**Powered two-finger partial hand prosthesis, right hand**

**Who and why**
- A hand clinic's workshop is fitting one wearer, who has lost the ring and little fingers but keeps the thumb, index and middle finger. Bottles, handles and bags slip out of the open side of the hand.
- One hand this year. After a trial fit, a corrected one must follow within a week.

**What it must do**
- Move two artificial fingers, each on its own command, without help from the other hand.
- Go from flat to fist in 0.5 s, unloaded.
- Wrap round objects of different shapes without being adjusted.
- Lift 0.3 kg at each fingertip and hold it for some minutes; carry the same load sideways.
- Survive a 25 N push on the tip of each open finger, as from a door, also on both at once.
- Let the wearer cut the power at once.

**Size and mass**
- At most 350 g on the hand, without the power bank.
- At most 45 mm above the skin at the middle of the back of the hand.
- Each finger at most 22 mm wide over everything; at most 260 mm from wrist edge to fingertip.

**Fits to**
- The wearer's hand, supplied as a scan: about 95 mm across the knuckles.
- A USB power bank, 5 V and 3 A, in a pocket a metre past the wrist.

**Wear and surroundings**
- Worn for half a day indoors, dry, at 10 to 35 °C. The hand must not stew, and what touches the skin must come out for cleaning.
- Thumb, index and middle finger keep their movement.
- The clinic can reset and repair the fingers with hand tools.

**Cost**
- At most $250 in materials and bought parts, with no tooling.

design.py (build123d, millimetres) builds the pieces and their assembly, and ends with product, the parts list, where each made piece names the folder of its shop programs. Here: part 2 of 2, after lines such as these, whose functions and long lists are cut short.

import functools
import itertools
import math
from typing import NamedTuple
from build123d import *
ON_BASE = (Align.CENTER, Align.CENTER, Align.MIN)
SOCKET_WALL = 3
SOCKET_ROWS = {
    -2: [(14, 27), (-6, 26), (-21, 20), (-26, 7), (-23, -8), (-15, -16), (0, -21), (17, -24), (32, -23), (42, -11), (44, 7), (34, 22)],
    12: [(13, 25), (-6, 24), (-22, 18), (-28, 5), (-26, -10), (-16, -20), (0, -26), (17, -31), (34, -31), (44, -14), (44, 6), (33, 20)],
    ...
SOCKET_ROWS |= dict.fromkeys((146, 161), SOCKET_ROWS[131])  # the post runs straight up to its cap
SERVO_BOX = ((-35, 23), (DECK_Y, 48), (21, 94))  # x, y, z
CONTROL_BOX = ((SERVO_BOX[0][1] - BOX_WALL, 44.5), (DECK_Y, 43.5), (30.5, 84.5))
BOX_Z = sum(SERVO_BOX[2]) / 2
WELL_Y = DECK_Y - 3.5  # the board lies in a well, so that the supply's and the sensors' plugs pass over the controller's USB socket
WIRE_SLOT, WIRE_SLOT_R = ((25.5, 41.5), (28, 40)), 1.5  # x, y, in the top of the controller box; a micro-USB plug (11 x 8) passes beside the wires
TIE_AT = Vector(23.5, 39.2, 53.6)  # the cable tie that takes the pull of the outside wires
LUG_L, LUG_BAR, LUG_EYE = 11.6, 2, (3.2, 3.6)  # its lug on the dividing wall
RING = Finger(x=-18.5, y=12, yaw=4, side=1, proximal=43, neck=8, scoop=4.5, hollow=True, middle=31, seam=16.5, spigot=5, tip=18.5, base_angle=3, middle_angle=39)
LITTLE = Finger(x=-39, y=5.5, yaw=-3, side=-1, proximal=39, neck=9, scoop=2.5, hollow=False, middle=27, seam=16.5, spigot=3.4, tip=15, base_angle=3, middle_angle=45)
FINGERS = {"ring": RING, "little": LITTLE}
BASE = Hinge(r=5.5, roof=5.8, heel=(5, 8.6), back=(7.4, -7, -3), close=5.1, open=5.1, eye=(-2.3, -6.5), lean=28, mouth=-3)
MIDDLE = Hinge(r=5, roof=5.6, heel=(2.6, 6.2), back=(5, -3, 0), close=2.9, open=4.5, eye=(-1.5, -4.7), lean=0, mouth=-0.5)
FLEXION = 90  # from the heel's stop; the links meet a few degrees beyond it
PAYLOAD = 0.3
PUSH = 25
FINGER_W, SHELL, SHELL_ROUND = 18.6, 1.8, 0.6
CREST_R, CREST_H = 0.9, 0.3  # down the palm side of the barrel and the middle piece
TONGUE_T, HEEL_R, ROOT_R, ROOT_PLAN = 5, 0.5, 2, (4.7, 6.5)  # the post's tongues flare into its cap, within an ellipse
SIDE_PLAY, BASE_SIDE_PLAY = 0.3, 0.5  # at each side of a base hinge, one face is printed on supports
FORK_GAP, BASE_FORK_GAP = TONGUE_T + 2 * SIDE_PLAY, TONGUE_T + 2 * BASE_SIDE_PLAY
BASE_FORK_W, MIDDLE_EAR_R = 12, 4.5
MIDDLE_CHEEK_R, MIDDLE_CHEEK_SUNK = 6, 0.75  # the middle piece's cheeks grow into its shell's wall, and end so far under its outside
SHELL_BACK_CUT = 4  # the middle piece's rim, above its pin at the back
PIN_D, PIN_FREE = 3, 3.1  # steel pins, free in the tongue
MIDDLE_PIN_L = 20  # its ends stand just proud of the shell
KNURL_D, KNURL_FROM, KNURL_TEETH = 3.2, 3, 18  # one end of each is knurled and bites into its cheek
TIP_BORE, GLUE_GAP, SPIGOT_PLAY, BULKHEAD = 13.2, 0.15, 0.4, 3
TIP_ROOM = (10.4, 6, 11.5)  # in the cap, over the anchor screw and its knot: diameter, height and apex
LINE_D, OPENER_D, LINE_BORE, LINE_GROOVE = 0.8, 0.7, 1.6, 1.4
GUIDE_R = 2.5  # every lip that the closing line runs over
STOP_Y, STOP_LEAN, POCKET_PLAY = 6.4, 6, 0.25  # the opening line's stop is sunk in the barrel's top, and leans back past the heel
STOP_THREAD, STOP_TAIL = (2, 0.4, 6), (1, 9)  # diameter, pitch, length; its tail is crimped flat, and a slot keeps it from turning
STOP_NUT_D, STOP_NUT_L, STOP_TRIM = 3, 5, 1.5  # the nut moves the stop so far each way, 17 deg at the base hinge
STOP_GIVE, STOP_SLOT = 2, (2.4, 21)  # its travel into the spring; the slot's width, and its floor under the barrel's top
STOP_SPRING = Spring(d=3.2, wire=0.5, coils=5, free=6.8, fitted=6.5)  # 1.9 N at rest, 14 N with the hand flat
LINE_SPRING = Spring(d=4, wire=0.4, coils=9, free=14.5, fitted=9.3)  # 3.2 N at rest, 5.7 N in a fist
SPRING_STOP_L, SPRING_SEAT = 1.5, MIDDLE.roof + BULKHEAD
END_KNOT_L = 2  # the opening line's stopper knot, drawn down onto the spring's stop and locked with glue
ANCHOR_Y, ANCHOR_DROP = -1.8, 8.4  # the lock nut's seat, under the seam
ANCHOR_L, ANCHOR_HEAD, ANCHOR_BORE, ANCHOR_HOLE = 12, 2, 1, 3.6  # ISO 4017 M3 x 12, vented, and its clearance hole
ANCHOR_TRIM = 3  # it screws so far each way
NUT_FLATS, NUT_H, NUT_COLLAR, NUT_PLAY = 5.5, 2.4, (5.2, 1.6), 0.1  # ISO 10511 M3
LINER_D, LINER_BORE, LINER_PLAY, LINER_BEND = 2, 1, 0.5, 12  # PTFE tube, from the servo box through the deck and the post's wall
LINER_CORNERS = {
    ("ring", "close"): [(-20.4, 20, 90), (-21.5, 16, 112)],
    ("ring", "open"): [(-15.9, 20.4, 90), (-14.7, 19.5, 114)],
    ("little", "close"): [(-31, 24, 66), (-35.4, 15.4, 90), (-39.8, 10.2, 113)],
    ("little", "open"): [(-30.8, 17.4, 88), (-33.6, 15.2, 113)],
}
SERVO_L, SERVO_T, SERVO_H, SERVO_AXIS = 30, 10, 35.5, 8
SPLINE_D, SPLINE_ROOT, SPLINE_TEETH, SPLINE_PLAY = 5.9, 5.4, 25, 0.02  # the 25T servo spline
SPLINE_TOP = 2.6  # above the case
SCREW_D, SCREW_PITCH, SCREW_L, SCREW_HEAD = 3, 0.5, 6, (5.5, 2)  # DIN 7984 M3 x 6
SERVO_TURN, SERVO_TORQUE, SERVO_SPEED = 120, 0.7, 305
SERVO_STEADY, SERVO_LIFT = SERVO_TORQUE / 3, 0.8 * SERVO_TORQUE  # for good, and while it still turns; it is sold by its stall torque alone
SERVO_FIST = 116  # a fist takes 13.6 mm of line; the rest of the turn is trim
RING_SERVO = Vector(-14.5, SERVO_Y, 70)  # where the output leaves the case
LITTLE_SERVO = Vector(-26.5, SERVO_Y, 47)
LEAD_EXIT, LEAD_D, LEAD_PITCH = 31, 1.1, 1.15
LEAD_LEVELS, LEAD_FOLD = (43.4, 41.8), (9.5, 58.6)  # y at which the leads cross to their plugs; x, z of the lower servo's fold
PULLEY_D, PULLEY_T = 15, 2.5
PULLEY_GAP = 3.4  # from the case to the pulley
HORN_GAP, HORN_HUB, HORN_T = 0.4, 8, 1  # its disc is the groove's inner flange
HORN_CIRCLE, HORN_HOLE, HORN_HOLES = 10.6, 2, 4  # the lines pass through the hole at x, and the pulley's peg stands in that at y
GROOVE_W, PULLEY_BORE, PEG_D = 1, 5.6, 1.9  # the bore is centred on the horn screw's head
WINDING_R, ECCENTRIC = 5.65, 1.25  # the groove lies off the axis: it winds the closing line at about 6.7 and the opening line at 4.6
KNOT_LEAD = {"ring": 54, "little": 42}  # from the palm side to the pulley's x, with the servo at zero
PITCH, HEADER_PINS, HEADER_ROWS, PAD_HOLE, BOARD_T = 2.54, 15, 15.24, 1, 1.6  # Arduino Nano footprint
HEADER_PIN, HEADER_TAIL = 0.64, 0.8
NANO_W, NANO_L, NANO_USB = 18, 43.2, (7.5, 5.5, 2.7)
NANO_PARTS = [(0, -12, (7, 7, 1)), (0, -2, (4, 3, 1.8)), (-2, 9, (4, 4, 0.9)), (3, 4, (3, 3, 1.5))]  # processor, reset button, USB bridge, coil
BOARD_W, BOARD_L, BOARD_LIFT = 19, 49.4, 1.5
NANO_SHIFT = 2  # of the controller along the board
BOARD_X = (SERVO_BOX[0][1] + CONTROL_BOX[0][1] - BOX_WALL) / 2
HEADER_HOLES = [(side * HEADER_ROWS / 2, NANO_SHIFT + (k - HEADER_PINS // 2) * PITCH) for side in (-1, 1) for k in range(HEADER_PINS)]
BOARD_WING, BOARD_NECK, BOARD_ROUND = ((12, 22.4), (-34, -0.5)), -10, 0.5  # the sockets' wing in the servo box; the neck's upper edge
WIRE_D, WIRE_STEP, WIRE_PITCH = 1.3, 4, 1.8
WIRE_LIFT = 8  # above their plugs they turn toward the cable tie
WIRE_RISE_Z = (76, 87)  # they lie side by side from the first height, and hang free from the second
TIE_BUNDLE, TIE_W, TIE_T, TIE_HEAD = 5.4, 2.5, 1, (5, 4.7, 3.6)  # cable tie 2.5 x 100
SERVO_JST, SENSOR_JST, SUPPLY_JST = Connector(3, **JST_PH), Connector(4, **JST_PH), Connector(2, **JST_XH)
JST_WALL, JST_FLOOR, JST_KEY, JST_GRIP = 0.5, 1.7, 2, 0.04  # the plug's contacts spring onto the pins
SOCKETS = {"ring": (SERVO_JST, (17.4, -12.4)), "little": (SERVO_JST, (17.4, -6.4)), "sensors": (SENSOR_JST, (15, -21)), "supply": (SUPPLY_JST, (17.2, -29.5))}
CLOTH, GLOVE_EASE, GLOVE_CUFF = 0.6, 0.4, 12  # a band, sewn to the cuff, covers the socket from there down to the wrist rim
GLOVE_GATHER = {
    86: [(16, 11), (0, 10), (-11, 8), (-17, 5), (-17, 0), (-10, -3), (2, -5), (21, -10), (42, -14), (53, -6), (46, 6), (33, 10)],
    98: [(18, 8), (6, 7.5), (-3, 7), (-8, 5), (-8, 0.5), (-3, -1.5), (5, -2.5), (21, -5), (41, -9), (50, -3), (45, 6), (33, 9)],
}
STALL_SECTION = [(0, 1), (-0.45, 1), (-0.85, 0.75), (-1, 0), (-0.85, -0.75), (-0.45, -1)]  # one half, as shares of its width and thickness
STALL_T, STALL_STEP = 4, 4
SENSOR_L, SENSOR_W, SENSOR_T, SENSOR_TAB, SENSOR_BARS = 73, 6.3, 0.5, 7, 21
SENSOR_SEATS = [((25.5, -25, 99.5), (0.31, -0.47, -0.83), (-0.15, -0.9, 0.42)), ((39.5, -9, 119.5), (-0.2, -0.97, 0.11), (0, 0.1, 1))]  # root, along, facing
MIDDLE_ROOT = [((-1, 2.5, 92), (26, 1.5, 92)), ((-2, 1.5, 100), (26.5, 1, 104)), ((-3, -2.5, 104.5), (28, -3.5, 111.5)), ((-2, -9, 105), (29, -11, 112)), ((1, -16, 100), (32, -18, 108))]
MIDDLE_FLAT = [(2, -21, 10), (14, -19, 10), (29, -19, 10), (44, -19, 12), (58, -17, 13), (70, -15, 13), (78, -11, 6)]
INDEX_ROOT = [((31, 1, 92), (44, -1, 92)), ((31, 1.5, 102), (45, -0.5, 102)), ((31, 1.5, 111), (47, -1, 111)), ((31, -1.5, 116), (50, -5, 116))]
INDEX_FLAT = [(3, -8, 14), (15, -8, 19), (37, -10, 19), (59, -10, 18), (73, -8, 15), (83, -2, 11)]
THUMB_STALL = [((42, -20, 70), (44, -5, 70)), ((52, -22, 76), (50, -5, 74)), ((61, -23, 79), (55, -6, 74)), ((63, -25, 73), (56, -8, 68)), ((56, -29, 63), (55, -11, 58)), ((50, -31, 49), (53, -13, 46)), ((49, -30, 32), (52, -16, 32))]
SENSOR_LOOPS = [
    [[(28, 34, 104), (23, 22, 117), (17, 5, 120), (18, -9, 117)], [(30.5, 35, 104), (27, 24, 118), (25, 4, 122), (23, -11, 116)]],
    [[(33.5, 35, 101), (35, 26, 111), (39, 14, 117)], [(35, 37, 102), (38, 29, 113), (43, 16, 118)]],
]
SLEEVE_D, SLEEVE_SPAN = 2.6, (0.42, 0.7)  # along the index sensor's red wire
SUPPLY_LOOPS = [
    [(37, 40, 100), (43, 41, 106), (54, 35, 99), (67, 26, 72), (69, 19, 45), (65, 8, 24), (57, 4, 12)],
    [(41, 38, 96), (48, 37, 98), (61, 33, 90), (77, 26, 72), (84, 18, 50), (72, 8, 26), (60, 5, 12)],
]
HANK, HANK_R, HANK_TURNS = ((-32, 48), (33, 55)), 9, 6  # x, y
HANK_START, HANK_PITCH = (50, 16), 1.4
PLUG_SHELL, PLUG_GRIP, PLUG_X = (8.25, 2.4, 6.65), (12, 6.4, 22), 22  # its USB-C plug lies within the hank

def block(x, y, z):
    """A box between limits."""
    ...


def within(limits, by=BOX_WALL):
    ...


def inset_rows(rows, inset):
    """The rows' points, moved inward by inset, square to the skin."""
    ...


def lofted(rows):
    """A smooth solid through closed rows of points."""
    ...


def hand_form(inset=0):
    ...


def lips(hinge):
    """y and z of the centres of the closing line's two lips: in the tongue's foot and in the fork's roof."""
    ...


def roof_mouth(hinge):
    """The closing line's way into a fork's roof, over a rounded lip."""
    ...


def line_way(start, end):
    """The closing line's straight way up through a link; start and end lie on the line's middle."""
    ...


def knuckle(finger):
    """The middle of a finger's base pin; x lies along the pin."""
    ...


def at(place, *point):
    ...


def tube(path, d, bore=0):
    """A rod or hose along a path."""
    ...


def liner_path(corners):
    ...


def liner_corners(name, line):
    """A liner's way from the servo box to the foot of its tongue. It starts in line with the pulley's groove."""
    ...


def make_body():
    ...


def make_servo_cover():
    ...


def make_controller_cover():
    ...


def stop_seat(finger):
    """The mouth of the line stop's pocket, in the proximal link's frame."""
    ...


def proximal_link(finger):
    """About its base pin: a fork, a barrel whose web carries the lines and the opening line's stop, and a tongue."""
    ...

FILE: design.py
def middle_piece(finger):
    """About its pin: a tapered shell with two cheeks inside. Under the tip cap lie the closing line's anchor and the opening line's spring."""
    r, roof, floor, seat = FINGER_W / 2, MIDDLE.roof, finger.middle - finger.spigot - SPIGOT_PLAY, finger.middle - ANCHOR_DROP
    deepest = seat - 2 * ANCHOR_TRIM - SCREW_PITCH
    with BuildPart() as piece:
        with BuildSketch(Plane.XZ):
            with BuildLine():
                flank = TangentArc((r, roof), (finger.seam / 2, finger.middle), tangent=(0, 1))
                Polyline(flank @ 1, (TIP_BORE / 2, finger.middle), (TIP_BORE / 2, floor), (0, floor), (0, roof),
                         (r - SHELL, roof), (r - SHELL, -MIDDLE.r), (r, -MIDDLE.r), flank @ 0)
            make_face()
        revolve()
        with BuildSketch(Plane.YZ) as side:  # the shell is cut back on both sides of the pin
            ear = MIDDLE_EAR_R
            Polygon((-r - 1, roof + 1), (-ear / 2, -ear), (ear / 2 + 1, -ear), (r + 1, SHELL_BACK_CUT + 1), (r + 1, finger.middle + 1), (-r - 1, finger.middle + 1), align=None)
            fillet(side.vertices().group_by(Axis.Y)[0], ear - 1)
        extrude(amount=FINGER_W, both=True, mode=Mode.INTERSECT)
        rim = [face for face in piece.faces() if face.bounding_box().max.Z < roof - 0.01]
        fillet([edge for edge in piece.edges() if sum(edge in face.edges() for face in rim) == 1], SHELL_ROUND)
        crest = [Vector(0, CREST_R - CREST_H * proud - (flank @ share).X, (flank @ share).Y) for share, proud in ((0.05, -0.5), (0.5, 1), (0.82, -0.5))]
        add(tube(Edge.make_three_point_arc(*crest), 2 * CREST_R))
        with BuildPart():  # the cheeks, which carry the pin
            with BuildSketch(Plane.YZ):
                Circle(MIDDLE_CHEEK_R)
                Rectangle(2 * MIDDLE_CHEEK_R, roof + 1, align=(Align.CENTER, Align.MIN))
            extrude(amount=r, both=True)
            Cylinder(r - MIDDLE_CHEEK_SUNK, FINGER_W, mode=Mode.INTERSECT)
        with Locations((0, 0, roof)):
            Box(FORK_GAP, 2 * (r - SHELL) - 1, FINGER_W, align=(Align.CENTER, Align.CENTER, Align.MAX), mode=Mode.SUBTRACT)
            Box(FORK_GAP, FINGER_W, FINGER_W, align=(Align.CENTER, Align.MAX, Align.MAX), mode=Mode.SUBTRACT)
        chamfer(piece.faces().sort_by(Axis.Z)[-1].inner_wires()[0].edges(), 0.3)
        with BuildSketch(Plane.YZ):  # the heel swings inside the shell
            Circle(math.hypot(MIDDLE.heel[1] - HEEL_R, roof - HEEL_R) + HEEL_R + SIDE_PLAY)
            Rectangle(r, roof, align=Align.MIN, mode=Mode.INTERSECT)
        extrude(amount=FORK_GAP / 2, both=True, mode=Mode.SUBTRACT)
        add([roof_mouth(MIDDLE), line_way((0, MIDDLE.mouth, roof + GUIDE_R), (0, ANCHOR_Y, deepest))], mode=Mode.SUBTRACT)
        with Locations((0, MIDDLE.open, SPRING_SEAT)):
            Cylinder(LINE_SPRING.d / 2 + POCKET_PLAY, finger.middle, align=ON_BASE, mode=Mode.SUBTRACT)
            Cylinder(LINE_BORE / 2, 2 * BULKHEAD, mode=Mode.SUBTRACT)
        with BuildSketch(Plane((0, ANCHOR_Y, seat))):  # the line draws the nut onto the floor of its pocket
            RegularPolygon((NUT_FLATS + NUT_PLAY) / 2, 6, major_radius=False)
        extrude(amount=ANCHOR_DROP, mode=Mode.SUBTRACT)
        with Locations((0, ANCHOR_Y, seat)):
            Hole(ANCHOR_HOLE / 2, seat - deepest)
        Cylinder(PIN_D / 2, FINGER_W + 1, rotation=(0, 90, 0), mode=Mode.SUBTRACT)
    return piece.part


def tip_cap(finger):
    """About the middle of the seam; round inside and out."""
    r, spigot, low, (room, high, apex) = finger.seam / 2, TIP_BORE / 2 - GLUE_GAP, -finger.spigot, TIP_ROOM
    with BuildPart() as cap:
        with BuildSketch(Plane.XZ):
            with BuildLine():
                crown = Spline((r, 0), (0.84 * r, 0.5 * finger.tip), (0.5 * r, 0.88 * finger.tip), (0, finger.tip), tangents=((-0.1, 1), (-1, 0)))
                Polyline(crown @ 1, (0, apex), (room / 2, high), (room / 2, low), (spigot - 0.3, low), (spigot, low + 0.5), (spigot, 0), crown @ 0)
            make_face()
        revolve()
    return cap.part


def make_ring_proximal():
    return proximal_link(RING)


def make_little_proximal():
    return proximal_link(LITTLE)


def make_ring_middle():
    return middle_piece(RING)


def make_little_middle():
    return middle_piece(LITTLE)


def make_ring_tip():
    return tip_cap(RING)


def make_little_tip():
    return tip_cap(LITTLE)


def spline_outline(play=0):
    """The corners of the servo's spline; play widens it."""
    tip, root = (SPLINE_D + play) / 2, (SPLINE_ROOT + play) / 2
    tooth = [(-0.38, root), (-0.12, tip), (0.12, tip), (0.38, root)]  # share of the pitch, radius
    corners = [Vector(r, 0).rotate(Axis.Z, (k + share) * 360 / SPLINE_TEETH) for k in range(SPLINE_TEETH) for share, r in tooth]
    return [(corner.X, corner.Y) for corner in corners]


def make_pulley():
    """An eccentric drum and its outer flange. It lies on the horn, centred by the screw's head and clocked by a peg."""
    with BuildPart() as pulley:
        with Locations((0, ECCENTRIC)):
            Cylinder(WINDING_R - LINE_D / 2, GROOVE_W, align=ON_BASE)
        with Locations((0, 0, GROOVE_W)):
            Cylinder(PULLEY_D / 2, PULLEY_T - GROOVE_W, align=ON_BASE)
        chamfer(pulley.edges().sort_by(Axis.Z)[-1], 0.3)
        with Locations((0, HORN_CIRCLE / 2, -HORN_T)):
            Cylinder(PEG_D / 2, HORN_T, align=ON_BASE)
        with Locations((0, 0, PULLEY_T)):
            Hole(PULLEY_BORE / 2)
    return pulley.part


def socket_pins(name):
    """Where a socket's pins stand on the board, from pin 1."""
    kind, (x, y) = SOCKETS[name]
    return [(x + (k - (kind.ways - 1) / 2) * kind.pitch, y) for k in range(kind.ways)]


def board_corners():
    """The part under the controller, a neck through the dividing wall, and the sockets' wing."""
    x, y, ((near, far), (low, high)) = BOARD_W / 2, BOARD_L / 2, BOARD_WING
    return [(-x, -y), (near, -y), (near, low), (far, low), (far, high), (near, high), (near, BOARD_NECK), (x, BOARD_NECK), (x, y), (-x, y)]


def board_outline():
    with BuildSketch() as plan:
        Polygon(*board_corners(), align=None)
        fillet(plan.vertices(), BOARD_ROUND)
    return plan.sketch


def make_wiring_board():
    outline = board_outline()
    with BuildPart() as board:
        with BuildSketch():
            add(outline)
            with Locations(*HEADER_HOLES):
                Circle(PAD_HOLE / 2, mode=Mode.SUBTRACT)
            for name, (kind, _) in SOCKETS.items():
                with Locations(*socket_pins(name)):
                    Circle(kind.hole / 2, mode=Mode.SUBTRACT)
        extrude(amount=BOARD_T)
    return board.part


# ---- Bought parts
def make_servo_case():
    """The output's axis is z; the case hangs under z = 0, its longer end at -x."""
    middle = SERVO_AXIS - SERVO_L / 2
    with BuildPart() as case:
        with BuildSketch():
            with Locations((middle, 0)):
                RectangleRounded(SERVO_L, SERVO_T, 0.8)
        extrude(amount=-SERVO_H)
        for depth in (9, SERVO_H - 1.5):  # seams of the gear cover and the floor
            with BuildSketch(Plane.XY.offset(-depth)):
                with Locations((middle, 0)):
                    Rectangle(SERVO_L + 1, SERVO_T + 1)
                    RectangleRounded(SERVO_L - 0.4, SERVO_T - 0.4, 0.6, mode=Mode.SUBTRACT)
            extrude(amount=0.25, mode=Mode.SUBTRACT)
        Hole(SPLINE_D / 2 + 0.1, SCREW_L)
    return case.part


def make_servo_output():
    with BuildPart() as output:
        with Locations((0, 0, -SCREW_L)):
            Cylinder(SPLINE_D / 2, SCREW_L + HORN_GAP / 2, align=ON_BASE)
        with BuildSketch(Plane.XY.offset(HORN_GAP / 2)):
            Polygon(*spline_outline(), align=None)
        extrude(amount=SPLINE_TOP - HORN_GAP / 2)
        with Locations((0, 0, SPLINE_TOP)):
            Hole(SCREW_D / 2, SCREW_L + 1)
    return output.part


def make_servo_horn():
    """In the output's frame, hub toward the case. Both lines pass through one hole, and each is tied round the hub with an arbor knot."""
    with BuildPart() as horn:
        with BuildSketch(Plane.XY.offset(PULLEY_GAP)):
            Circle(PULLEY_D / 2)
            with PolarLocations(HORN_CIRCLE / 2, HORN_HOLES):
                Circle(HORN_HOLE / 2, mode=Mode.SUBTRACT)
        extrude(amount=-HORN_T)
        fillet(horn.edges().filter_by(GeomType.CIRCLE), 0.2)
        with Locations((0, 0, HORN_GAP)):
            Cylinder(HORN_HUB / 2, PULLEY_GAP - HORN_GAP, align=ON_BASE)
        with BuildSketch():
            Polygon(*spline_outline(SPLINE_PLAY), align=None)
        extrude(amount=SPLINE_TOP, mode=Mode.SUBTRACT)
        Hole(SCREW_D / 2 + 0.1)
    return horn.part


def make_pulley_screw():
    with BuildPart() as screw:
        Cylinder(SCREW_HEAD[0] / 2, SCREW_HEAD[1], align=ON_BASE)
        with Locations((0, 0, -SCREW_L)):
            Cylinder(SCREW_D / 2, SCREW_L, align=ON_BASE)
        chamfer([screw.edges().sort_by(Axis.Z)[end] for end in (0, -1)], 0.3)
        with BuildSketch(Plane.XY.offset(SCREW_HEAD[1])):
            RegularPolygon(1, 6, major_radius=False)
        extrude(amount=-1.5, mode=Mode.SUBTRACT)
    return screw.part


def make_anchor_screw():
    """The closing line runs up its bore, and the knot lies on its head."""
    with BuildPart() as screw:
        with Locations((0, 0, -ANCHOR_L)):
            Cylinder(SCREW_D / 2, ANCHOR_L, align=ON_BASE)
        with BuildSketch():
            RegularPolygon(NUT_FLATS / 2, 6, major_radius=False)
        extrude(amount=ANCHOR_HEAD)
        Hole(ANCHOR_BORE / 2)
        ends = screw.edges().filter_by(GeomType.CIRCLE).group_by(Axis.Z)
        chamfer(ends[0] + ends[-1], 0.3)
    return screw.part


def make_anchor_nut():
    with BuildPart() as nut:
        with BuildSketch():
            RegularPolygon(NUT_FLATS / 2, 6, major_radius=False)
        extrude(amount=NUT_H)
        with Locations((0, 0, NUT_H)):
            Cone(NUT_COLLAR[0] / 2, NUT_COLLAR[0] / 2 - 0.4, NUT_COLLAR[1], align=ON_BASE)
        Hole(SCREW_D / 2)
    return nut.part


def make_line_stop():
    """Hanging under z = 0: its thread, and its tail as crimped."""
    (d, _, thread), (flat, tail) = STOP_THREAD, STOP_TAIL
    with BuildPart() as stop:
        with BuildSketch():
            Circle(d / 2)
        extrude(amount=-thread)
        with BuildSketch(Plane.XY.offset(-thread)):
            SlotOverall(d - 0.1, flat, rotation=90)
        extrude(amount=-tail)
        Hole(OPENER_D / 2)
    return stop.part


def make_sleeve(d, bore, length):
    """A crimped stop, a round nut, or the room that a spring takes."""
    with BuildPart() as sleeve:
        with BuildSketch():
            Circle(d / 2)
            Circle(bore / 2, mode=Mode.SUBTRACT)
        extrude(amount=length)
    return sleeve.part


def make_spring(spring):
    return make_sleeve(spring.d, spring.d - 2 * spring.wire, spring.fitted)


def make_liner(name, line):
    return tube(liner_path(liner_corners(name, line)), LINER_D, LINER_BORE)


def housing(kind, z, inset=0):
    half = (kind.ways - 1) * kind.pitch / 2 + kind.end
    return block(within((-half, half), inset), within(kind.sides, inset), z)


def plug_nose(kind):
    """What enters the socket; a rib in a slot of one wall keys it."""
    z = (JST_FLOOR, kind.high)
    return housing(kind, z, JST_WALL) + block((-JST_KEY / 2, JST_KEY / 2), (0, kind.sides[1]), z)


def make_jst_socket(kind):
    """Standing on the board, about the middle of its row of pins, which are clipped after soldering."""
    with BuildPart() as socket:
        add(housing(kind, (0, kind.high)))
        add(plug_nose(kind), mode=Mode.SUBTRACT)
        with Locations((0, 0, -BOARD_T - HEADER_TAIL)), GridLocations(kind.pitch, 0, kind.ways, 1):
            Box(kind.pin, kind.pin, HEADER_TAIL + BOARD_T + kind.high - 1, align=ON_BASE)
    return socket.part


def make_jst_plug(kind):
    with BuildPart() as plug:
        add([plug_nose(kind), housing(kind, (kind.high, kind.mated))])
        with GridLocations(kind.pitch, 0, kind.ways, 1):
            Box(kind.pin - JST_GRIP, kind.pin, kind.high, align=ON_BASE, mode=Mode.SUBTRACT)
    return plug.part


def make_wire_sleeve():
    """Heat-shrink tube over the splice in the index sensor's red wire."""
    return tube(sensor_loop(1, 1).trim(*SLEEVE_SPAN), SLEEVE_D, WIRE_D)


def make_pin(length):
    """About its middle, with a straight knurl on the end that is driven in last."""
    with BuildPart() as pin:
        Cylinder(PIN_D / 2, length)
        chamfer(pin.edges().filter_by(GeomType.CIRCLE), 0.3)
        with BuildSketch(Plane.XY.offset(KNURL_FROM)):
            Circle(KNURL_D / 2)
            with PolarLocations(KNURL_D / 2, KNURL_TEETH):
                Rectangle(0.2, 0.2, rotation=45, mode=Mode.SUBTRACT)
        extrude(amount=min(length, FINGER_W) / 2 - KNURL_FROM - 0.3)
    return pin.part


def make_cable_tie():
    """Drawn closed round the y axis, its tail cut off."""
    r, outer = TIE_BUNDLE / 2, TIE_BUNDLE / 2 + TIE_T
    with BuildPart() as tie:
        with Locations((-r - TIE_T / 2, 0, -r - TIE_HEAD[2] / 2)):
            Box(*TIE_HEAD)
            fillet(tie.edges().filter_by(Axis.Z), TIE_T)
            Box(2 * TIE_T, TIE_W + 0.6, TIE_HEAD[2], mode=Mode.SUBTRACT)
            Box(TIE_T, TIE_W, TIE_HEAD[2])
        with BuildSketch(Plane.XZ):
            for size, mode in ((outer, Mode.ADD), (r, Mode.SUBTRACT)):
                Circle(size, mode=mode)
                Rectangle(size, size, align=Align.MAX, mode=mode)
        extrude(amount=TIE_W / 2, both=True)
    return tie.part


def make_controller():
    """As sold with its two pin headers, in the wiring board's frame. The pins are clipped after soldering."""
    with BuildPart() as nano:
        with Locations((0, NANO_SHIFT, BOARD_T)):
            with GridLocations(HEADER_ROWS, 0, 2, 1):
                Box(PITCH, HEADER_PINS * PITCH, PITCH, align=ON_BASE)
            with Locations((0, 0, PITCH)):
                Box(NANO_W, NANO_L, BOARD_T, align=ON_BASE)
        with Locations(*[(x, y, BOARD_T + PITCH / 2) for x, y in HEADER_HOLES]):
            Box(HEADER_PIN, HEADER_PIN, PITCH + 2 * (BOARD_T + HEADER_TAIL))
        with Locations((0, NANO_SHIFT, 2 * BOARD_T + PITCH)):
            with Locations((0, NANO_L / 2 + 0.9 - NANO_USB[1] / 2)):
                Box(*NANO_USB, align=ON_BASE)
            for x, y, size in NANO_PARTS:
                with Locations((x, y)):
                    Box(*size, align=ON_BASE)
    return nano.part


def make_sensor_film():
    """From its root along +x."""
    with BuildPart() as film:
        with BuildSketch() as plan:
            Rectangle(SENSOR_L, SENSOR_W, align=(Align.MIN, Align.CENTER))
            fillet(plan.vertices().group_by(Axis.X)[-1], 2.5)
        extrude(amount=SENSOR_T)
    return film.part

def make_sensor_track():
    """The conductor on the film: a ladder of pads, its return and two solder tabs."""
    with BuildPart() as track:
        with BuildSketch(Plane.XY.offset(SENSOR_T)):
            with Locations((SENSOR_L / 2 + 5, -0.4)):
                with GridLocations(2.7, 0, SENSOR_BARS, 1):
                    Rectangle(1.5, 3.4)
            with Locations((0, PITCH / 2)):
                Rectangle(SENSOR_L - 4, 0.4, align=(Align.MIN, Align.CENTER))
            with Locations(*[(-SENSOR_TAB, side * PITCH / 2) for side in (-1, 1)]):
                Rectangle(SENSOR_TAB + 8, 1.4, align=(Align.MIN, Align.CENTER))
            with Locations((7, -0.4)):
                Rectangle(8, 3.4, align=(Align.MIN, Align.CENTER))
        extrude(amount=0.15)
    return track.part


def sensor_place(root, along, facing):
    return Location(Plane(root, x_dir=along, z_dir=Vector(along).cross(Vector(facing).cross(Vector(along)))))


def distances(points):
    """How far along a row of points each of them lies."""
    return [0, *itertools.accumulate((b - a).length for a, b in itertools.pairwise(points))]


def stall(stations, inset=0):
    """One limp, flattened finger of the glove, between its two edges; with inset, the room inside it."""
    runs = distances([(Vector(left) + Vector(right)) / 2 for left, right in stations])
    edges = [Edge.make_spline([Vector(station[side]) for station in stations], parameters=runs).geom_adaptor() for side in (0, 1)]
    count, rows = round(runs[-1] / STALL_STEP), []
    for k in range(count + 1):
        run = (runs[-1] - inset) * k / count - inset * (k == 0)
        left, right = (Vector(edge.Value(run)) for edge in edges)
        ahead = Vector(edges[0].DN(run, 1)) + Vector(edges[1].DN(run, 1))
        across = (right - left) / 2 - (right - left).normalized() * (2 * inset)
        up = ahead.cross(across).normalized() * (STALL_T / 2 - inset)
        rows.append([(left + right) / 2 + across * (u * side) + up * (v * side) for side in (1, -1) for u, v in STALL_SECTION])
    return lofted(rows)


def make_glove():
    """A three-finger billiard glove, empty: its sleeve lines the socket and its stalls hang over the rim."""
    lining = inset_rows(SOCKET_ROWS, SOCKET_WALL + GLOVE_EASE)
    rows = {z: [(p.X, p.Y) for p in row] for z, row in zip(SOCKET_ROWS, lining) if z < min(GLOVE_GATHER)} | GLOVE_GATHER
    stalls = [THUMB_STALL]
    for root, flat, seat in zip((MIDDLE_ROOT, INDEX_ROOT), (MIDDLE_FLAT, INDEX_FLAT), SENSOR_SEATS):
        stalls.append(root + [[at(sensor_place(*seat), along, side, -STALL_T / 2) for side in sides] for along, *sides in flat])
    with BuildPart() as glove:
        add(lofted(inset_rows(rows, 0)))
        for stations in stalls:
            add(stall(stations))
        add(lofted(inset_rows(rows, CLOTH)) - block((-60, 70), (-60, 60), (max(rows) - CLOTH, 150)), mode=Mode.SUBTRACT)
        for stations in stalls:
            add(stall(stations, CLOTH), mode=Mode.SUBTRACT)
        add(block((-60, 70), (-60, 60), (-10, GLOVE_CUFF)), mode=Mode.SUBTRACT)
    return glove.part


def make_cuff_band():
    """Sewn to the glove's cuff; it follows the socket's wall down to the wrist rim."""
    inset = SOCKET_WALL + GLOVE_EASE
    with BuildPart() as band:
        add(block((-60, 70), (-60, 60), (0, GLOVE_CUFF)))
        add(hand_form(inset), mode=Mode.INTERSECT)
        add(hand_form(inset + CLOTH), mode=Mode.SUBTRACT)
    return band.part


def make_plug_grip():
    """Its front lies on z = 0 and the lead leaves at -z."""
    wide, high, long = PLUG_GRIP
    with BuildPart() as grip:
        with BuildSketch():
            RectangleRounded(wide, high, 0.3 * high)
        extrude(amount=9 - long)
        with Locations((0, 0, -long)):
            Cone(2.4, 3.1, 9, align=ON_BASE)
    return grip.part


def make_plug_shell():
    wide, high, long = PLUG_SHELL
    with BuildPart() as shell:
        with BuildSketch():
            SlotOverall(wide, high)
            SlotOverall(wide - 1.5, high - 1.5, mode=Mode.SUBTRACT)
        extrude(amount=long)
    return shell.part


# ---- Places
def proximal_place(finger):
    return knuckle(finger) * Rotation(finger.base_angle, 0, 0)


def middle_place(finger):
    return proximal_place(finger) * Location((0, 0, finger.proximal), (finger.middle_angle, 0, 0))


def stop_place(finger, depth):
    """In the line stop's pocket."""
    return proximal_place(finger) * stop_seat(finger) * Location((0, 0, -depth))


def anchor_place(finger, height):
    """Above the seat of the anchor's nut."""
    return middle_place(finger) * Location((0, ANCHOR_Y, finger.middle - ANCHOR_DROP + height))


def servo_angle(finger):
    """How far the servo has turned from its zero, where both hinges lie on their stops."""
    return (finger.base_angle * BASE.close + finger.middle_angle * MIDDLE.close) / (WINDING_R + ECCENTRIC / 2)


def pulley_place(name):
    """Its x points to the lines' hole in the horn; the closing line leaves on the palm side."""
    knot = Vector(0, -1, 0).rotate(Axis.X, KNOT_LEAD[name] + servo_angle(FINGERS[name]))
    return Location(Plane(RING_SERVO if name == "ring" else LITTLE_SERVO, x_dir=knot, z_dir=(-1, 0, 0)))


def groove_centre(name):
    return at(pulley_place(name), 0, ECCENTRIC, PULLEY_GAP + GROOVE_W / 2)


def in_groove(name, angle):
    """A point of the line in a pulley's groove and its heading, at an angle from the palm side toward the wrist."""
    return groove_centre(name) + Vector(0, -WINDING_R, 0).rotate(Axis.X, angle), Vector(0, 0, -1).rotate(Axis.X, angle)


def groove_angle(name, point):
    way = Vector(point) - groove_centre(name)
    return math.degrees(math.atan2(-way.Z, -way.Y)) % 360


def leaves(name, line):
    """The angle at which a line runs off its pulley."""
    corner = Vector(LINER_CORNERS[name, line][0])
    aside = math.degrees(math.acos(WINDING_R / (corner - groove_centre(name)).length))
    return (groove_angle(name, corner) + (aside if line == "close" else -aside)) % 360


def cover_place(box):
    x, y, z = box
    return Location(Plane((sum(x) / 2, y[1], sum(z) / 2), x_dir=(-1, 0, 0), z_dir=(0, 1, 0)))


SERVO_PLACES = [Location(Plane(RING_SERVO, x_dir=(0, 0, -1), z_dir=(-1, 0, 0))), Location(Plane(LITTLE_SERVO, x_dir=(0, 0, 1), z_dir=(-1, 0, 0)))]
BOARD_PLACE = Location(Plane((BOARD_X, WELL_Y + BOARD_LIFT, BOX_Z), x_dir=(-1, 0, 0), z_dir=(0, 1, 0)))
TIE_PLACE = Location(Plane(TIE_AT, x_dir=(-1, 1, 0), z_dir=(-1, -1, 0)))
SENSOR_PLACES = [sensor_place(*seat) for seat in SENSOR_SEATS]
PLUG_PLACE = Location(Plane((PLUG_X, sum(HANK[1]) / 2, PLUG_GRIP[1] / 2), x_dir=(0, -1, 0), z_dir=(1, 0, 0)))
SOCKET_PLACES = {name: BOARD_PLACE * Location((*spot, BOARD_T)) for name, (_, spot) in SOCKETS.items()}


# ---- Lines and wires
def bent(body, corners, radius):
    """A way that runs straight between the corners and rounds each of them."""
    corners = [Vector(corner) for corner in corners]
    runs = [(b - a).normalized() for a, b in itertools.pairwise(corners)]
    way = [(corners[0], runs[0])]
    for corner, (before, after) in zip(corners[1:], itertools.pairwise(runs)):
        half = math.radians(before.get_angle(after)) / 2
        lead, sag = radius * math.tan(half), radius / math.cos(half) - radius
        way += [(corner - before * lead, before), (corner + (after - before).normalized() * sag, (before + after).normalized()), (corner + after * lead, after)]
    return [[body, tuple(point), tuple(heading)] for point, heading in way + [(corners[-1], runs[-1])]]


def taut(finger, guides):
    """A line's straight runs between guides in a finger's middle plane. A guide is a body, a centre and a radius, positive on the line's palm side."""
    pin, through = Axis((0, 0, 0), Vector(1, 0, 0).rotate(Axis.Z, finger.yaw)), []
    for ends in itertools.pairwise(guides):
        (_, a, first), (_, b, second) = ends
        heading = (b - a).normalized().rotate(pin, math.degrees(math.asin((first - second) / (b - a).length)))
        for (body, centre, radius), way in zip(ends, (1, -1)):
            through.append([body, tuple(centre + heading.rotate(pin, -90) * radius + heading * (way * LINE_D)), tuple(heading)])
    return through


def to_post(name, line):
    """A line from its hole in the horn through its liner; its knot round the horn's hub isn't drawn."""
    sense = {"close": -1, "open": 1}[line]
    knot, off = groove_angle(name, at(pulley_place(name), HORN_CIRCLE / 2, -sense * LINE_D / 2, 0)), leaves(name, line)
    wound = [(f"{name} pulley", knot), (f"{name} pulley", knot + 5 * sense), ("hand", (2 * knot + off) / 3), ("hand", (knot + 2 * off) / 3), ("hand", off)]
    through = [[body, tuple(in_groove(name, angle)[0]), tuple(in_groove(name, angle)[1] * sense)] for body, angle in wound]
    return through + bent("hand", liner_corners(name, line), LINER_BEND)


def closing_line(name):
    """Round the palm side of both drums and up the anchor screw; its double figure-eight knot on the screw's head isn't drawn."""
    finger, lip = FINGERS[name], GUIDE_R + LINE_D / 2
    (link, base), (outer, middle) = (f"{name} proximal", proximal_place(finger)), (f"{name} outer", middle_place(finger))
    (eye_y, eye_z), mouth = lips(MIDDLE)
    low, high = (anchor_place(finger, z - ANCHOR_TRIM).position for z in (0, ANCHOR_L + ANCHOR_HEAD))
    through = to_post(name, "close") + taut(finger, [
        ("hand", liner_corners(name, "close")[-1], 0), ("hand", base.position, -BASE.close), (link, at(base, 0, *lips(BASE)[1]), lip),
        (link, at(base, 0, eye_y, finger.proximal + eye_z), lip), (link, middle.position, -MIDDLE.close), (outer, at(middle, 0, *mouth), lip), (outer, low, 0)])
    through += bent(outer, [low + (high - low).normalized(), high], 0)
    return {"d": LINE_D, "finish": "white polyethylene cord", "through": through}


def opening_line(name):
    """Behind both drums, through its stop in the barrel, to the knot behind the stop on the spring; the knot is drawn straight."""
    finger = FINGERS[name]
    (link, base), (outer, middle) = (f"{name} proximal", proximal_place(finger)), (f"{name} outer", middle_place(finger))
    tail, top = (stop_place(finger, depth).position for depth in (STOP_TRIM + STOP_THREAD[2] + STOP_TAIL[1], STOP_TRIM))
    through = to_post(name, "open") + taut(finger, [
        ("hand", liner_corners(name, "open")[-1], 0), ("hand", base.position, BASE.open), (link, at(base, 0, BASE.open, BASE.roof), 0),
        (f"{name} line stop", tail, 0), (f"{name} line stop", top, 0), (link, middle.position, MIDDLE.open), (outer, at(middle, 0, MIDDLE.open, MIDDLE.roof), 0)])
    through += bent(f"{name} spring stop", [at(middle, 0, MIDDLE.open, SPRING_SEAT + LINE_SPRING.fitted + z) for z in (0, SPRING_STOP_L + END_KNOT_L)], 0)
    return {"d": OPENER_D, "finish": "natural white cord", "through": through}


def hanging(corners, loop, heading):
    """A wire's free length, from the last of its corners through the points of loop, to end along heading."""
    points = [Vector(point) for point in (corners[-1], *loop)]
    return Edge.make_spline(points, [(points[0] - Vector(corners[-2])).normalized(), heading.normalized()], parameters=distances(points), scale=False)


def wire(d, colour, corners, curve=None):
    """A wire that is folded at the corners and then hangs freely along curve."""
    through = bent("hand", corners, 3.1 * d)
    if curve:
        steps = round(curve.length / WIRE_STEP)
        through += [["hand", tuple(curve @ (k / steps)), tuple(curve % (k / steps))] for k in range(1, steps + 1)]
    return {"d": d, "finish": f"{colour} plastic", "through": through}


def contact(name, k):
    """Where a wire enters its plug."""
    return at(BOARD_PLACE, *socket_pins(name)[k], BOARD_T + SOCKETS[name][0].mated)


def servo_lead(servo, core):
    """One core of a servo's lead, shortened, from the case to its plug."""
    plug = contact(list(FINGERS)[servo], core)
    case = at(SERVO_PLACES[servo], SERVO_AXIS, (1 - core) * LEAD_PITCH * (-1) ** servo, -LEAD_EXIT)
    level, (x, z) = LEAD_LEVELS[servo] + core * LEAD_PITCH / 2, LEAD_FOLD
    fold = [[(case.X, case.Y, z + 1), (plug.X, level, z - 4)], [(case.X, case.Y, z), (x, case.Y, z), (x + 3, level, z - 2)]][servo]
    return wire(LEAD_D, ("orange", "red", "brown")[core], [case, *fold, (plug.X, level, plug.Z), plug])


def from_board(k):
    """A wire's corners from its plug, through the cable tie and out through the slot in the box's top: four for the sensors, then the supply's two."""
    plug = contact("sensors", SENSOR_JST.ways - 1 - k) if k < SENSOR_JST.ways else contact("supply", k - SENSOR_JST.ways)
    tied_x, tied_y = SERVO_BOX[0][1] + 0.05 + (k // 3 + 0.5) * WIRE_D, TIE_AT.Y + (k % 3 - 1) * WIRE_D
    x, y = sum(WIRE_SLOT[0]) / 2 + (k - 2.5) * WIRE_PITCH, WIRE_SLOT[1][1] - WIRE_D
    tied = [(tied_x, tied_y, TIE_AT.Z + z) for z in (-LUG_L / 2 - WIRE_D, LUG_L / 2)]
    return [plug, plug + Vector(0, WIRE_LIFT), *tied, *[(x, y, z) for z in WIRE_RISE_Z]]


def sensor_loop(sensor, core):
    tab = at(SENSOR_PLACES[sensor], 1 - SENSOR_TAB, (core - 0.5) * PITCH, SENSOR_T + WIRE_D / 2)
    return hanging(from_board(2 * sensor + core), [*SENSOR_LOOPS[sensor][core], tab], Vector(SENSOR_SEATS[sensor][1]))


def sensor_wire(sensor, core):
    return wire(WIRE_D, ("orange", "red")[core], from_board(2 * sensor + core), sensor_loop(sensor, core))


def supply_wire(core):
    """Out of the box, down the thumb side, round the hank from its top turn to the floor, and into the plug."""
    aside = (core - 0.5) * HANK_PITCH
    (left, right), (front, back) = (within(span, -aside) for span in HANK)
    corners, plug = from_board(SENSOR_JST.ways + core), at(PLUG_PLACE, aside, 0, -PLUG_GRIP[2])
    turns = ([(right, back), (left, back), (left, front), (right, front)] * HANK_TURNS)[:-2]
    hank = [Vector(x, y, WIRE_D / 2 + (len(turns) - k) * HANK_PITCH / 4) for k, (x, y) in enumerate([(HANK_START[0] + aside, HANK_START[1]), *turns])]
    lead = wire(WIRE_D, ("black", "red")[core], corners, hanging(corners, [*SUPPLY_LOOPS[core], hank[0]], hank[1] - hank[0]))
    last, turn = (hank[-2] + hank[-1]) / 2, left + HANK_R
    lead["through"] += bent("hand", [*hank[:-1], last], HANK_R + aside)[1:] + bent("hand", [last, (turn, back, last.Z), (turn, plug.Y, plug.Z), plug], HANK_R / 2 + 0.5 + aside)[1:]
    return lead


if __name__ == "__main__":
    case, output, horn, screw, pulley = make_servo_case(), make_servo_output(), make_servo_horn(), make_pulley_screw(), make_pulley()
    base_pin, middle_pin = make_pin(BASE_FORK_W), make_pin(MIDDLE_PIN_L)
    film, track = make_sensor_film(), make_sensor_track()
    line_stop, stop_nut, stop_spring = make_line_stop(), make_sleeve(STOP_NUT_D, STOP_THREAD[0], STOP_NUT_L), make_spring(STOP_SPRING)
    spring, spring_stop = make_spring(LINE_SPRING), make_sleeve(LINE_SPRING.d, OPENER_D, SPRING_STOP_L)
    anchor_screw, anchor_nut = make_anchor_screw(), make_anchor_nut()
    servo_socket, servo_plug = make_jst_socket(SERVO_JST), make_jst_plug(SERVO_JST)
    assembly = Compound(children=[
        Location() * make_body(),  # Body-1
        cover_place(SERVO_BOX) * make_servo_cover(),  # Servo cover-1
        cover_place(CONTROL_BOX) * make_controller_cover(),  # Controller cover-1
        proximal_place(RING) * make_ring_proximal(),  # Ring proximal-1
        middle_place(RING) * make_ring_middle(),  # Ring middle-1
        middle_place(RING) * Location((0, 0, RING.middle)) * make_ring_tip(),  # Ring tip-1
        proximal_place(LITTLE) * make_little_proximal(),  # Little proximal-1
        middle_place(LITTLE) * make_little_middle(),  # Little middle-1
        middle_place(LITTLE) * Location((0, 0, LITTLE.middle)) * make_little_tip(),  # Little tip-1
        *[proximal_place(f) * Rotation(0, 90 * f.side, 0) * base_pin for f in FINGERS.values()],  # Base pin
        *[middle_place(f) * Rotation(0, 90 * f.side, 0) * middle_pin for f in FINGERS.values()],  # Middle pin
        *[place * case for place in SERVO_PLACES],  # Servo case
        *[pulley_place(name) * output for name in FINGERS],  # Servo output
        *[pulley_place(name) * Location((0, 0, PULLEY_GAP)) * pulley for name in FINGERS],  # Pulley
        *[pulley_place(name) * horn for name in FINGERS],  # Servo horn
        *[pulley_place(name) * Location((0, 0, PULLEY_GAP)) * screw for name in FINGERS],  # Pulley screw
        Location() * make_liner("ring", "close"),  # Ring closing liner-1
        Location() * make_liner("ring", "open"),  # Ring opening liner-1
        Location() * make_liner("little", "close"),  # Little closing liner-1
        Location() * make_liner("little", "open"),  # Little opening liner-1
        *[stop_place(f, STOP_TRIM) * line_stop for f in FINGERS.values()],  # Line stop
        *[stop_place(f, STOP_NUT_L) * stop_nut for f in FINGERS.values()],  # Stop nut
        *[stop_place(f, STOP_NUT_L + STOP_SPRING.fitted) * stop_spring for f in FINGERS.values()],  # Stop spring
        *[middle_place(f) * Location((0, MIDDLE.open, SPRING_SEAT)) * spring for f in FINGERS.values()],  # Line spring
        *[middle_place(f) * Location((0, MIDDLE.open, SPRING_SEAT + LINE_SPRING.fitted)) * spring_stop for f in FINGERS.values()],  # Spring stop
        *[anchor_place(f, 0) * anchor_nut for f in FINGERS.values()],  # Anchor nut
        *[anchor_place(f, ANCHOR_L - ANCHOR_TRIM) * anchor_screw for f in FINGERS.values()],  # Anchor screw
        BOARD_PLACE * make_wiring_board(),  # Wiring board-1
        BOARD_PLACE * make_controller(),  # Controller-1
        *[SOCKET_PLACES[name] * servo_socket for name in FINGERS],  # Servo socket
        *[SOCKET_PLACES[name] * servo_plug for name in FINGERS],  # Servo plug
        SOCKET_PLACES["sensors"] * make_jst_socket(SENSOR_JST),  # Sensor socket-1
        SOCKET_PLACES["sensors"] * make_jst_plug(SENSOR_JST),  # Sensor plug-1
        SOCKET_PLACES["supply"] * make_jst_socket(SUPPLY_JST),  # Supply socket-1
        SOCKET_PLACES["supply"] * make_jst_plug(SUPPLY_JST),  # Supply plug-1
        TIE_PLACE * make_cable_tie(),  # Cable tie-1
        Location() * make_glove(),  # Glove-1
        Location() * make_cuff_band(),  # Cuff band-1
        *[place * film for place in SENSOR_PLACES],  # Bend sensor
        *[place * track for place in SENSOR_PLACES],  # Sensor track
        Location() * make_wire_sleeve(),  # Wire sleeve-1
        PLUG_PLACE * make_plug_grip(),  # Plug grip-1
        PLUG_PLACE * make_plug_shell(),  # Plug shell-1
    ])

    BLUE = "#22b4d2 plastic"
    SERVO = "hobby servo, slim wing type 30 x 10 x 35.5, digital, metal gears, low-geared for torque, 4.8 to 6 V, 0.70 N m, 120 deg"
    SENSOR, PLUG = "resistive bend sensor 73 x 6.3, 10 to 110 kohm", "USB plug, USB-C with 5.1 kohm sink resistor, moulded on a red and black power lead, 2 x 0.35 mm2, 1.3 m, 5 V 3 A"
    PRINTED = ["Body", "Servo cover", "Controller cover", "Ring proximal", "Ring middle", "Ring tip", "Little proximal", "Little middle", "Little tip", "Pulley"]
    RING_FIST, LITTLE_FIST = (SERVO_FIST - servo_angle(finger) for finger in FINGERS.values())
    GRIP = 45
    LINERS = {f"{name.title()} {word} liner": liner_path(liner_corners(name, line)).length for name in FINGERS for line, word in (("close", "closing"), ("open", "opening"))}
    MATED = [(f"{lead} socket-{n}", f"{lead} plug-{n}") for lead, n in (("Servo", 1), ("Servo", 2), ("Sensor", 1), ("Supply", 1))]

    def thread(male, d, pitch, start, end):
        return [{"male": male, "d": d, "pitch": pitch, "from": [0, 0, start], "to": [0, 0, end]}]

    def coil(spring, grams):
        rate = 81500 * spring.wire ** 4 / (8 * (spring.d - spring.wire) ** 3 * spring.coils)
        return {"bought": f"compression spring, music wire {spring.wire}, outer {spring.d}, free length {spring.free}, {spring.coils} active coils, {rate:.2f} N/mm",
                "material": "spring steel", "finish": "zinc steel", "grams": grams}

    bodies, joints, couples, stops, springs, drives, tools = {"hand": ["Body-1"]}, [], [], [], [], [], []
    joins = [
        ["Servo cover-1", "Body-1", "snap"], ["Controller cover-1", "Body-1", "snap"], ["Controller-1", "Wiring board-1", "solder"], ["Cable tie-1", "Body-1", "tie"],
        ["Wiring board-1", "Body-1", "glue"],  # double-sided tape, which peels off for a change
        ["Glove-1", "Body-1", "rests"],  # the wearer's hand keeps the glove in the socket
        ["Cuff band-1", "Glove-1", "sew"],
        *[[socket, "Wiring board-1", "solder"] for socket, _ in MATED], *[[plug, socket, "press"] for socket, plug in MATED],
    ]
    fit_servos, fit_fingers, fit_tips = [], [], []
    for n, (name, finger) in enumerate(FINGERS.items(), 1):
        proximal, middle, tip = (f"{name.title()} {piece}-1" for piece in ("proximal", "middle", "tip"))
        bodies |= {
            f"{name} pulley": [f"Servo output-{n}", f"Servo horn-{n}", f"Pulley-{n}", f"Pulley screw-{n}"],
            f"{name} proximal": [proximal, f"Base pin-{n}", f"Stop spring-{n}"], f"{name} line stop": [f"Stop nut-{n}", f"Line stop-{n}"],
            f"{name} outer": [middle, tip, f"Middle pin-{n}", f"Anchor nut-{n}", f"Anchor screw-{n}", f"Line spring-{n}"], f"{name} spring stop": [f"Spring stop-{n}"]}
        joins += [
            [f"Base pin-{n}", proximal, "press"], [f"Middle pin-{n}", middle, "press"], [f"Bend sensor-{n}", "Glove-1", "sew"],
            [f"Pulley-{n}", f"Servo horn-{n}", "glue"], [f"Anchor nut-{n}", middle, "glue"],  # epoxy
            [f"Servo case-{n}", "Body-1", "glue"],  # double-sided tape too
            [tip, middle, "glue"],  # contact glue, so that the cap twists off to reach the anchor screw
        ]
        pin_axis = Vector(1, 0, 0).rotate(Axis.Z, finger.yaw)
        for joint, on, moves, place, axis, drawn, travel in (
                ("servo", "hand", "pulley", pulley_place(name), (1, 0, 0), servo_angle(finger), SERVO_TURN),
                ("base", "hand", "proximal", proximal_place(finger), pin_axis, finger.base_angle, FLEXION),
                ("middle", f"{name} proximal", "outer", middle_place(finger), pin_axis, finger.middle_angle, FLEXION)):
            joints.append({"name": f"{name} {joint}", "type": "hinge", "on": on, "moves": f"{name} {moves}", "at": place.position, "axis": list(axis), "range": [-drawn, travel - drawn]})
        # A free finger, from its resting curl to a fist: the opening line's stop pays out the base hinge (4.6 on the pulley to 5.1 at the pin),
        # and the middle hinge takes up what the closing line winds beyond that. Below the curl the base hinge stays on its heel,
        # and the stop sinks into its stiff spring while the soft one straightens the middle hinge
        couples += [{"follows": f"{name} {joint}", "drive": f"{name} servo", "ratio": (FLEXION - drawn) / (SERVO_FIST - servo_angle(finger)), "cable": True}
                    for joint, drawn in (("base", finger.base_angle), ("middle", finger.middle_angle))]
        stops += [{"joint": f"{name} base", "at": -finger.base_angle, "between": [proximal, "Body-1"]}, {"joint": f"{name} middle", "at": -finger.middle_angle, "between": [middle, proximal]}]
        drives.append({"joint": f"{name} servo", "by": [f"Servo case-{n}", f"Servo output-{n}"], "rated": SERVO_STEADY, "peak": SERVO_TORQUE, "speed": SERVO_SPEED, "brake": False})
        tools.append({"on": tip, "at": at(middle_place(finger), 0, 0, finger.middle + finger.tip), "payload_kg": PAYLOAD})
        along, pin_side = list(at(middle_place(finger), 0, 0, 1) - middle_place(finger).position), list(pin_axis * finger.side)
        seat, top = (at(middle_place(finger), 0, MIDDLE.open, SPRING_SEAT + z) for z in (0, LINE_SPRING.fitted))
        draw = math.radians(MIDDLE.open)  # mm a degree
        joints.append({"name": f"{name} spring", "type": "slide", "on": f"{name} outer", "moves": f"{name} spring stop", "at": top, "axis": along,
                       "range": [draw * (finger.middle_angle - FLEXION), draw * finger.middle_angle]})
        couples.append({"follows": f"{name} spring", "drive": f"{name} middle", "ratio": -draw, "cable": True})
        springs.append({"copy": f"Line spring-{n}", "from": [f"{name} outer", seat], "to": [f"{name} spring stop", top]})
        floor, nut = (stop_place(finger, STOP_NUT_L + z).position for z in (STOP_SPRING.fitted, 0))
        upward, squeeze = list((nut - floor).normalized()), STOP_SPRING.free - STOP_SPRING.fitted
        joints.append({"name": f"{name} stop", "type": "slide", "on": f"{name} proximal", "moves": f"{name} line stop", "at": nut, "axis": upward, "range": [-STOP_GIVE, squeeze]})
        couples.append({"follows": f"{name} stop", "drive": f"{name} middle", "ratio": -draw * squeeze / (LINE_SPRING.free - LINE_SPRING.fitted), "cable": True})  # both springs' forces rise together
        springs.append({"copy": f"Stop spring-{n}", "from": [f"{name} proximal", floor], "to": [f"{name} line stop", nut]})
        fit_servos += [  # both lines are tied to the horn and bedded at 120 N on the bench, and fed into their liners as the servo goes in
            {"group": f"{name} drive", "steps": [{"put": [f"Servo case-{n}", f"Servo output-{n}"]},
                                                 *[{"put": [f"{piece}-{n}"], "from": [-1, 0, 0], "travel": 12} for piece in ("Servo horn", "Pulley screw", "Pulley")]]},
            {"put": [f"@{name} drive"], "from": [0, 1, 0], "travel": 30}]
        fit_fingers += [  # the line stop is glued and crimped at a mark on the line, with the servo run on to a fist and the link not yet pinned
            {"put": [proximal], "from": [0, 0, 1], "travel": 20}, {"put": [f"Base pin-{n}"], "from": pin_side, "travel": 20},
            *[{"put": [f"{piece}-{n}"], "from": upward, "travel": 35} for piece in ("Line stop", "Stop spring", "Stop nut")],
            {"put": [middle], "from": along, "travel": 20}, {"put": [f"Middle pin-{n}"], "from": pin_side, "travel": 25}]
        fit_tips += [{"put": [f"{piece}-{n}"], "from": along, "travel": 25} for piece in ("Anchor nut", "Line spring", "Spring stop", "Anchor screw")]
        fit_tips.append({"put": [tip], "from": along, "travel": 10})

    product = {
        "name": "Two-finger partial hand prosthesis",
        "yearly": 1,
        "pieces": {
            **{name: {"folder": name.lower().replace(" ", "_"), "material": "PLA", "finish": BLUE} for name in PRINTED},
            "Wiring board": {"folder": "wiring_board", "material": "FR4", "finish": "green plastic"},
            "Base pin": {"bought": "knurled hinge pin 3 x 12, straight knurl 3.2 at one end, steel", "material": "mild steel", "finish": "zinc steel", "grams": 0.7},
            "Middle pin": {"bought": "knurled hinge pin 3 x 20, straight knurl 3.2 at one end, steel", "material": "mild steel", "finish": "zinc steel", "grams": 1.1},
            "Servo case": {"bought": SERVO, "material": "PA6-GF30", "finish": "#2b2724 plastic", "grams": 24.7},
            "Servo output": {"bought": SERVO, "material": "brass", "finish": "brass", "grams": 1.5, "threads": thread(False, SCREW_D, SCREW_PITCH, SPLINE_TOP, SPLINE_TOP - SCREW_L - 1)},
            "Servo horn": {"bought": "round horn for a 25-tooth spline, 15 across, 4 holes with rounded edges, aluminium", "material": "aluminium", "finish": "black anodised aluminium", "grams": 0.6},
            "Pulley screw": {"bought": "low head cap screw DIN 7984 M3x6 with a locking patch", "material": "steel", "finish": "zinc steel", "grams": 0.6,
                             "threads": thread(True, SCREW_D, SCREW_PITCH, 0, -SCREW_L)},
            "Anchor screw": {"bought": "vented hexagon screw M3x12, bore 1, stainless", "material": "stainless steel 304", "finish": "stainless steel", "grams": 1,
                             "threads": thread(True, SCREW_D, SCREW_PITCH, 0, -ANCHOR_L)},
            "Anchor nut": {"bought": "ISO10511 M3"},
            "Line spring": coil(LINE_SPRING, 0.12),
            "Stop spring": coil(STOP_SPRING, 0.09),
            "Line stop": {"bought": "threaded crimp sleeve M2 x 15, bored through for 0.7 line", "material": "brass", "finish": "brass", "grams": 0.2,
                          "threads": thread(True, *STOP_THREAD[:2], 0, -STOP_THREAD[2])},
            "Stop nut": {"bought": "knurled round nut M2, 3 x 5, with a locking patch", "material": "steel", "finish": "blackened steel", "grams": 0.2,
                         "threads": thread(False, *STOP_THREAD[:2], 0, STOP_NUT_L)},
            "Spring stop": {"bought": "crimp stop 4 x 1.5 for 0.7 line", "material": "aluminium", "finish": "aluminium", "grams": 0.05},
            **{name: {"bought": f"PTFE tube 2 x 1, cut to {length:.0f}", "material": "PTFE", "finish": "white plastic", "grams": round(0.005 * length, 2), "flexible": True} for name, length in LINERS.items()},
            **{name: {"bought": kind, "material": "pa66", "finish": "natural white nylon", "grams": 0.2} for name, kind in (
                ("Servo socket", "board connector JST B3B-PH-K, 3 ways, 2 A"), ("Servo plug", "crimp housing JST PHR-3 with contacts, 2 A"),
                ("Sensor socket", "board connector JST B4B-PH-K, 4 ways, 2 A"), ("Sensor plug", "crimp housing JST PHR-4 with contacts, 2 A"),
                ("Supply socket", "board connector JST B2B-XH-A, 2 ways, 3 A"), ("Supply plug", "crimp housing JST XHP-2 with contacts, 3 A"))},
            "Controller": {"bought": "Arduino Nano Every microcontroller module with headers, 45 x 18, 5 V", "material": "FR4", "finish": "#0f6f7c plastic", "grams": 6.4},
            "Cable tie": {"bought": "cable tie 2.5 x 100, releasable, nylon, 80 N", "material": "pa66", "finish": "natural white nylon", "grams": 0.3, "flexible": True},
            "Glove": {"bought": "three-finger billiard glove, stretch fabric", "material": "fabric", "finish": "#26211f fabric", "grams": 10},
            "Cuff band": {"bought": "washable stretch band, 12 wide, cut to the glove's cuff", "material": "fabric", "finish": "#26211f fabric", "grams": 1},
            "Bend sensor": {"bought": SENSOR, "material": "polyimide film", "finish": "#a8622c plastic", "grams": 0.3},
            "Sensor track": {"bought": SENSOR, "material": "copper", "finish": "tin", "grams": 0.2},
            "Wire sleeve": {"bought": "heat-shrink tube 3.2, cut to 18", "material": "PVC", "finish": "black plastic", "grams": 0.1},
            "Plug grip": {"bought": PLUG, "material": "PVC", "finish": "black plastic", "grams": 2},
            "Plug shell": {"bought": PLUG, "material": "stainless steel 304", "finish": "nickel", "grams": 0.3},
        },
        "bodies": bodies, "joins": joins, "joints": joints, "couples": couples, "stops": stops, "springs": springs, "drives": drives, "tools": tools,

        # One rail: 5 V, 3 A from a USB power bank, by the black and red pair to J1 of the wiring board. Pulling the plug stops the hand.
        # The power bank holds the cells and their protection. Resettable fuses feed each servo (F1, F2: hold 1.1 A, so that only a fault
        # trips them) and the controller with the sensors (F3: hold 0.2 A for 0.05 A). The servos' drivers and potentiometers are in their cases.
        # Ring servo: orange, red and brown lead to J2, pulses from D10, shunt into A1. Little servo: the same to J3, from D3, into A0.
        # A servo draws 0.4 A at its steady torque, 0.5 to 0.65 A to hold the payload and 1.2 A at stall. When a finger stalls on an object,
        # the controller takes the command back to where the finger stands, less a squeeze of 0.4 A. From then on the command stays, and the
        # servo answers a load with what current it needs: only the wearer opens a grip. The controller sums each servo's heat from its
        # shunt, and sounds BZ1 (D12) when the load is to be set down.
        # Middle finger's sensor, for the ring finger: orange to J4.4, divider into A3; red to J4.3, 5 V.
        # Index finger's sensor, for the little finger: orange to J4.2, divider into A6; red to J4.1, 5 V.
        "cables": [
            *[line(name) for name in FINGERS for line in (closing_line, opening_line)],
            *[servo_lead(servo, core) for servo in range(2) for core in range(3)],
            *[sensor_wire(sensor, core) for sensor in range(2) for core in range(2)],
            *[supply_wire(core) for core in range(2)],
        ],
        "order": [
            {"put": ["Body-1"]},
            *[{"put": [f"{liner}-1"], "in_place": "threaded"} for liner in LINERS],  # pushed from the box along a guide wire, up to its seat, and trimmed to drop behind its step
            *fit_servos,
            {"group": "controller", "steps": [  # all soldering is done here, on the bench
                {"put": ["Wiring board-1"]}, {"put": ["Controller-1", *[socket for socket, _ in MATED]], "from": [0, 1, 0], "travel": 10}]},
            {"put": ["@controller"], "from": [0, 1, 0], "travel": 30},
            {"put": ["Plug grip-1", "Plug shell-1"], "from": [1, 0, 0], "travel": 20},
            {"put": [plug for _, plug in MATED], "from": [0, 1, 0], "travel": 20},  # the supply's and the sensors' come nose first through the wire slot, 6.5 clear over the USB socket
            {"put": ["Cable tie-1"], "in_place": "tied"},
            *fit_fingers,
            # The spring's stop is crimped, and its knot tied, with the servo run on and the finger held straight; the closing line is knotted with
            # the servo at zero and the finger held bent. Then, at the servo's resting angle, the stop nut sets the base hinge and the anchor screw the curl.
            # The nut rises out of its pocket, to be turned, whenever the servo closes with the proximal link held back
            *fit_tips,
            {"group": "glove", "steps": [{"put": ["Glove-1"]}, {"put": ["Cuff band-1"], "from": [0, 0, -1], "travel": 15}]},
            {"put": ["@glove"], "in_place": "threaded"},  # it stays in as the socket's lining, and is unplugged and drawn out to be cleaned
            *[{"put": [f"Bend sensor-{n}", f"Sensor track-{n}"], "from": list(facing), "travel": 5} for n, (_, _, facing) in enumerate(SENSOR_SEATS, 1)],
            {"put": ["Wire sleeve-1"], "in_place": "threaded"},
            {"put": ["Controller cover-1"], "from": [0, 1, 0], "travel": 15},
            {"put": ["Servo cover-1"], "from": [0, 1, 0], "travel": 15},
        ],
        "show": [
            {"move": {"ring servo": RING_FIST}, "seconds": 0.9},
            {"move": {"ring servo": 0, "little servo": LITTLE_FIST}, "seconds": 1},
            {"move": {"ring servo": GRIP, "little servo": GRIP}, "seconds": 0.8},
            {"move": {"ring servo": 0, "little servo": 0}, "seconds": 0.9},
            {"move": {"ring servo": RING_FIST, "little servo": LITTLE_FIST}, "seconds": 1.3},
            {"move": {"ring servo": 0, "little servo": 0}, "seconds": 1.3},
        ],
        "stands": False, "mounted": ["Body-1"],  # it is worn on the hand, not bolted down
        "spec": {
            "grams": 240,
            "volts": 5,
            # Lifting the payload is a short effort, above the servo's steady torque
            "work": [{"drive": f"{name} servo", "by": "motor", "out": f"{name} base", "travel": FLEXION, "rated": 1000 * SERVO_LIFT,
                      "newtons": 9.81 * PAYLOAD * (f.proximal + f.middle + f.tip)} for name, f in FINGERS.items()],
            "loads": [{"on": tool["on"], "at": tool["at"], "newtons": newtons, "way": way}  # a push on each fingertip, and the payload hung sideways
                      for tool in tools for newtons, way in ((PUSH, [0, 1, 0]), (9.81 * PAYLOAD, [1, 0, 0]))],
        },
    }
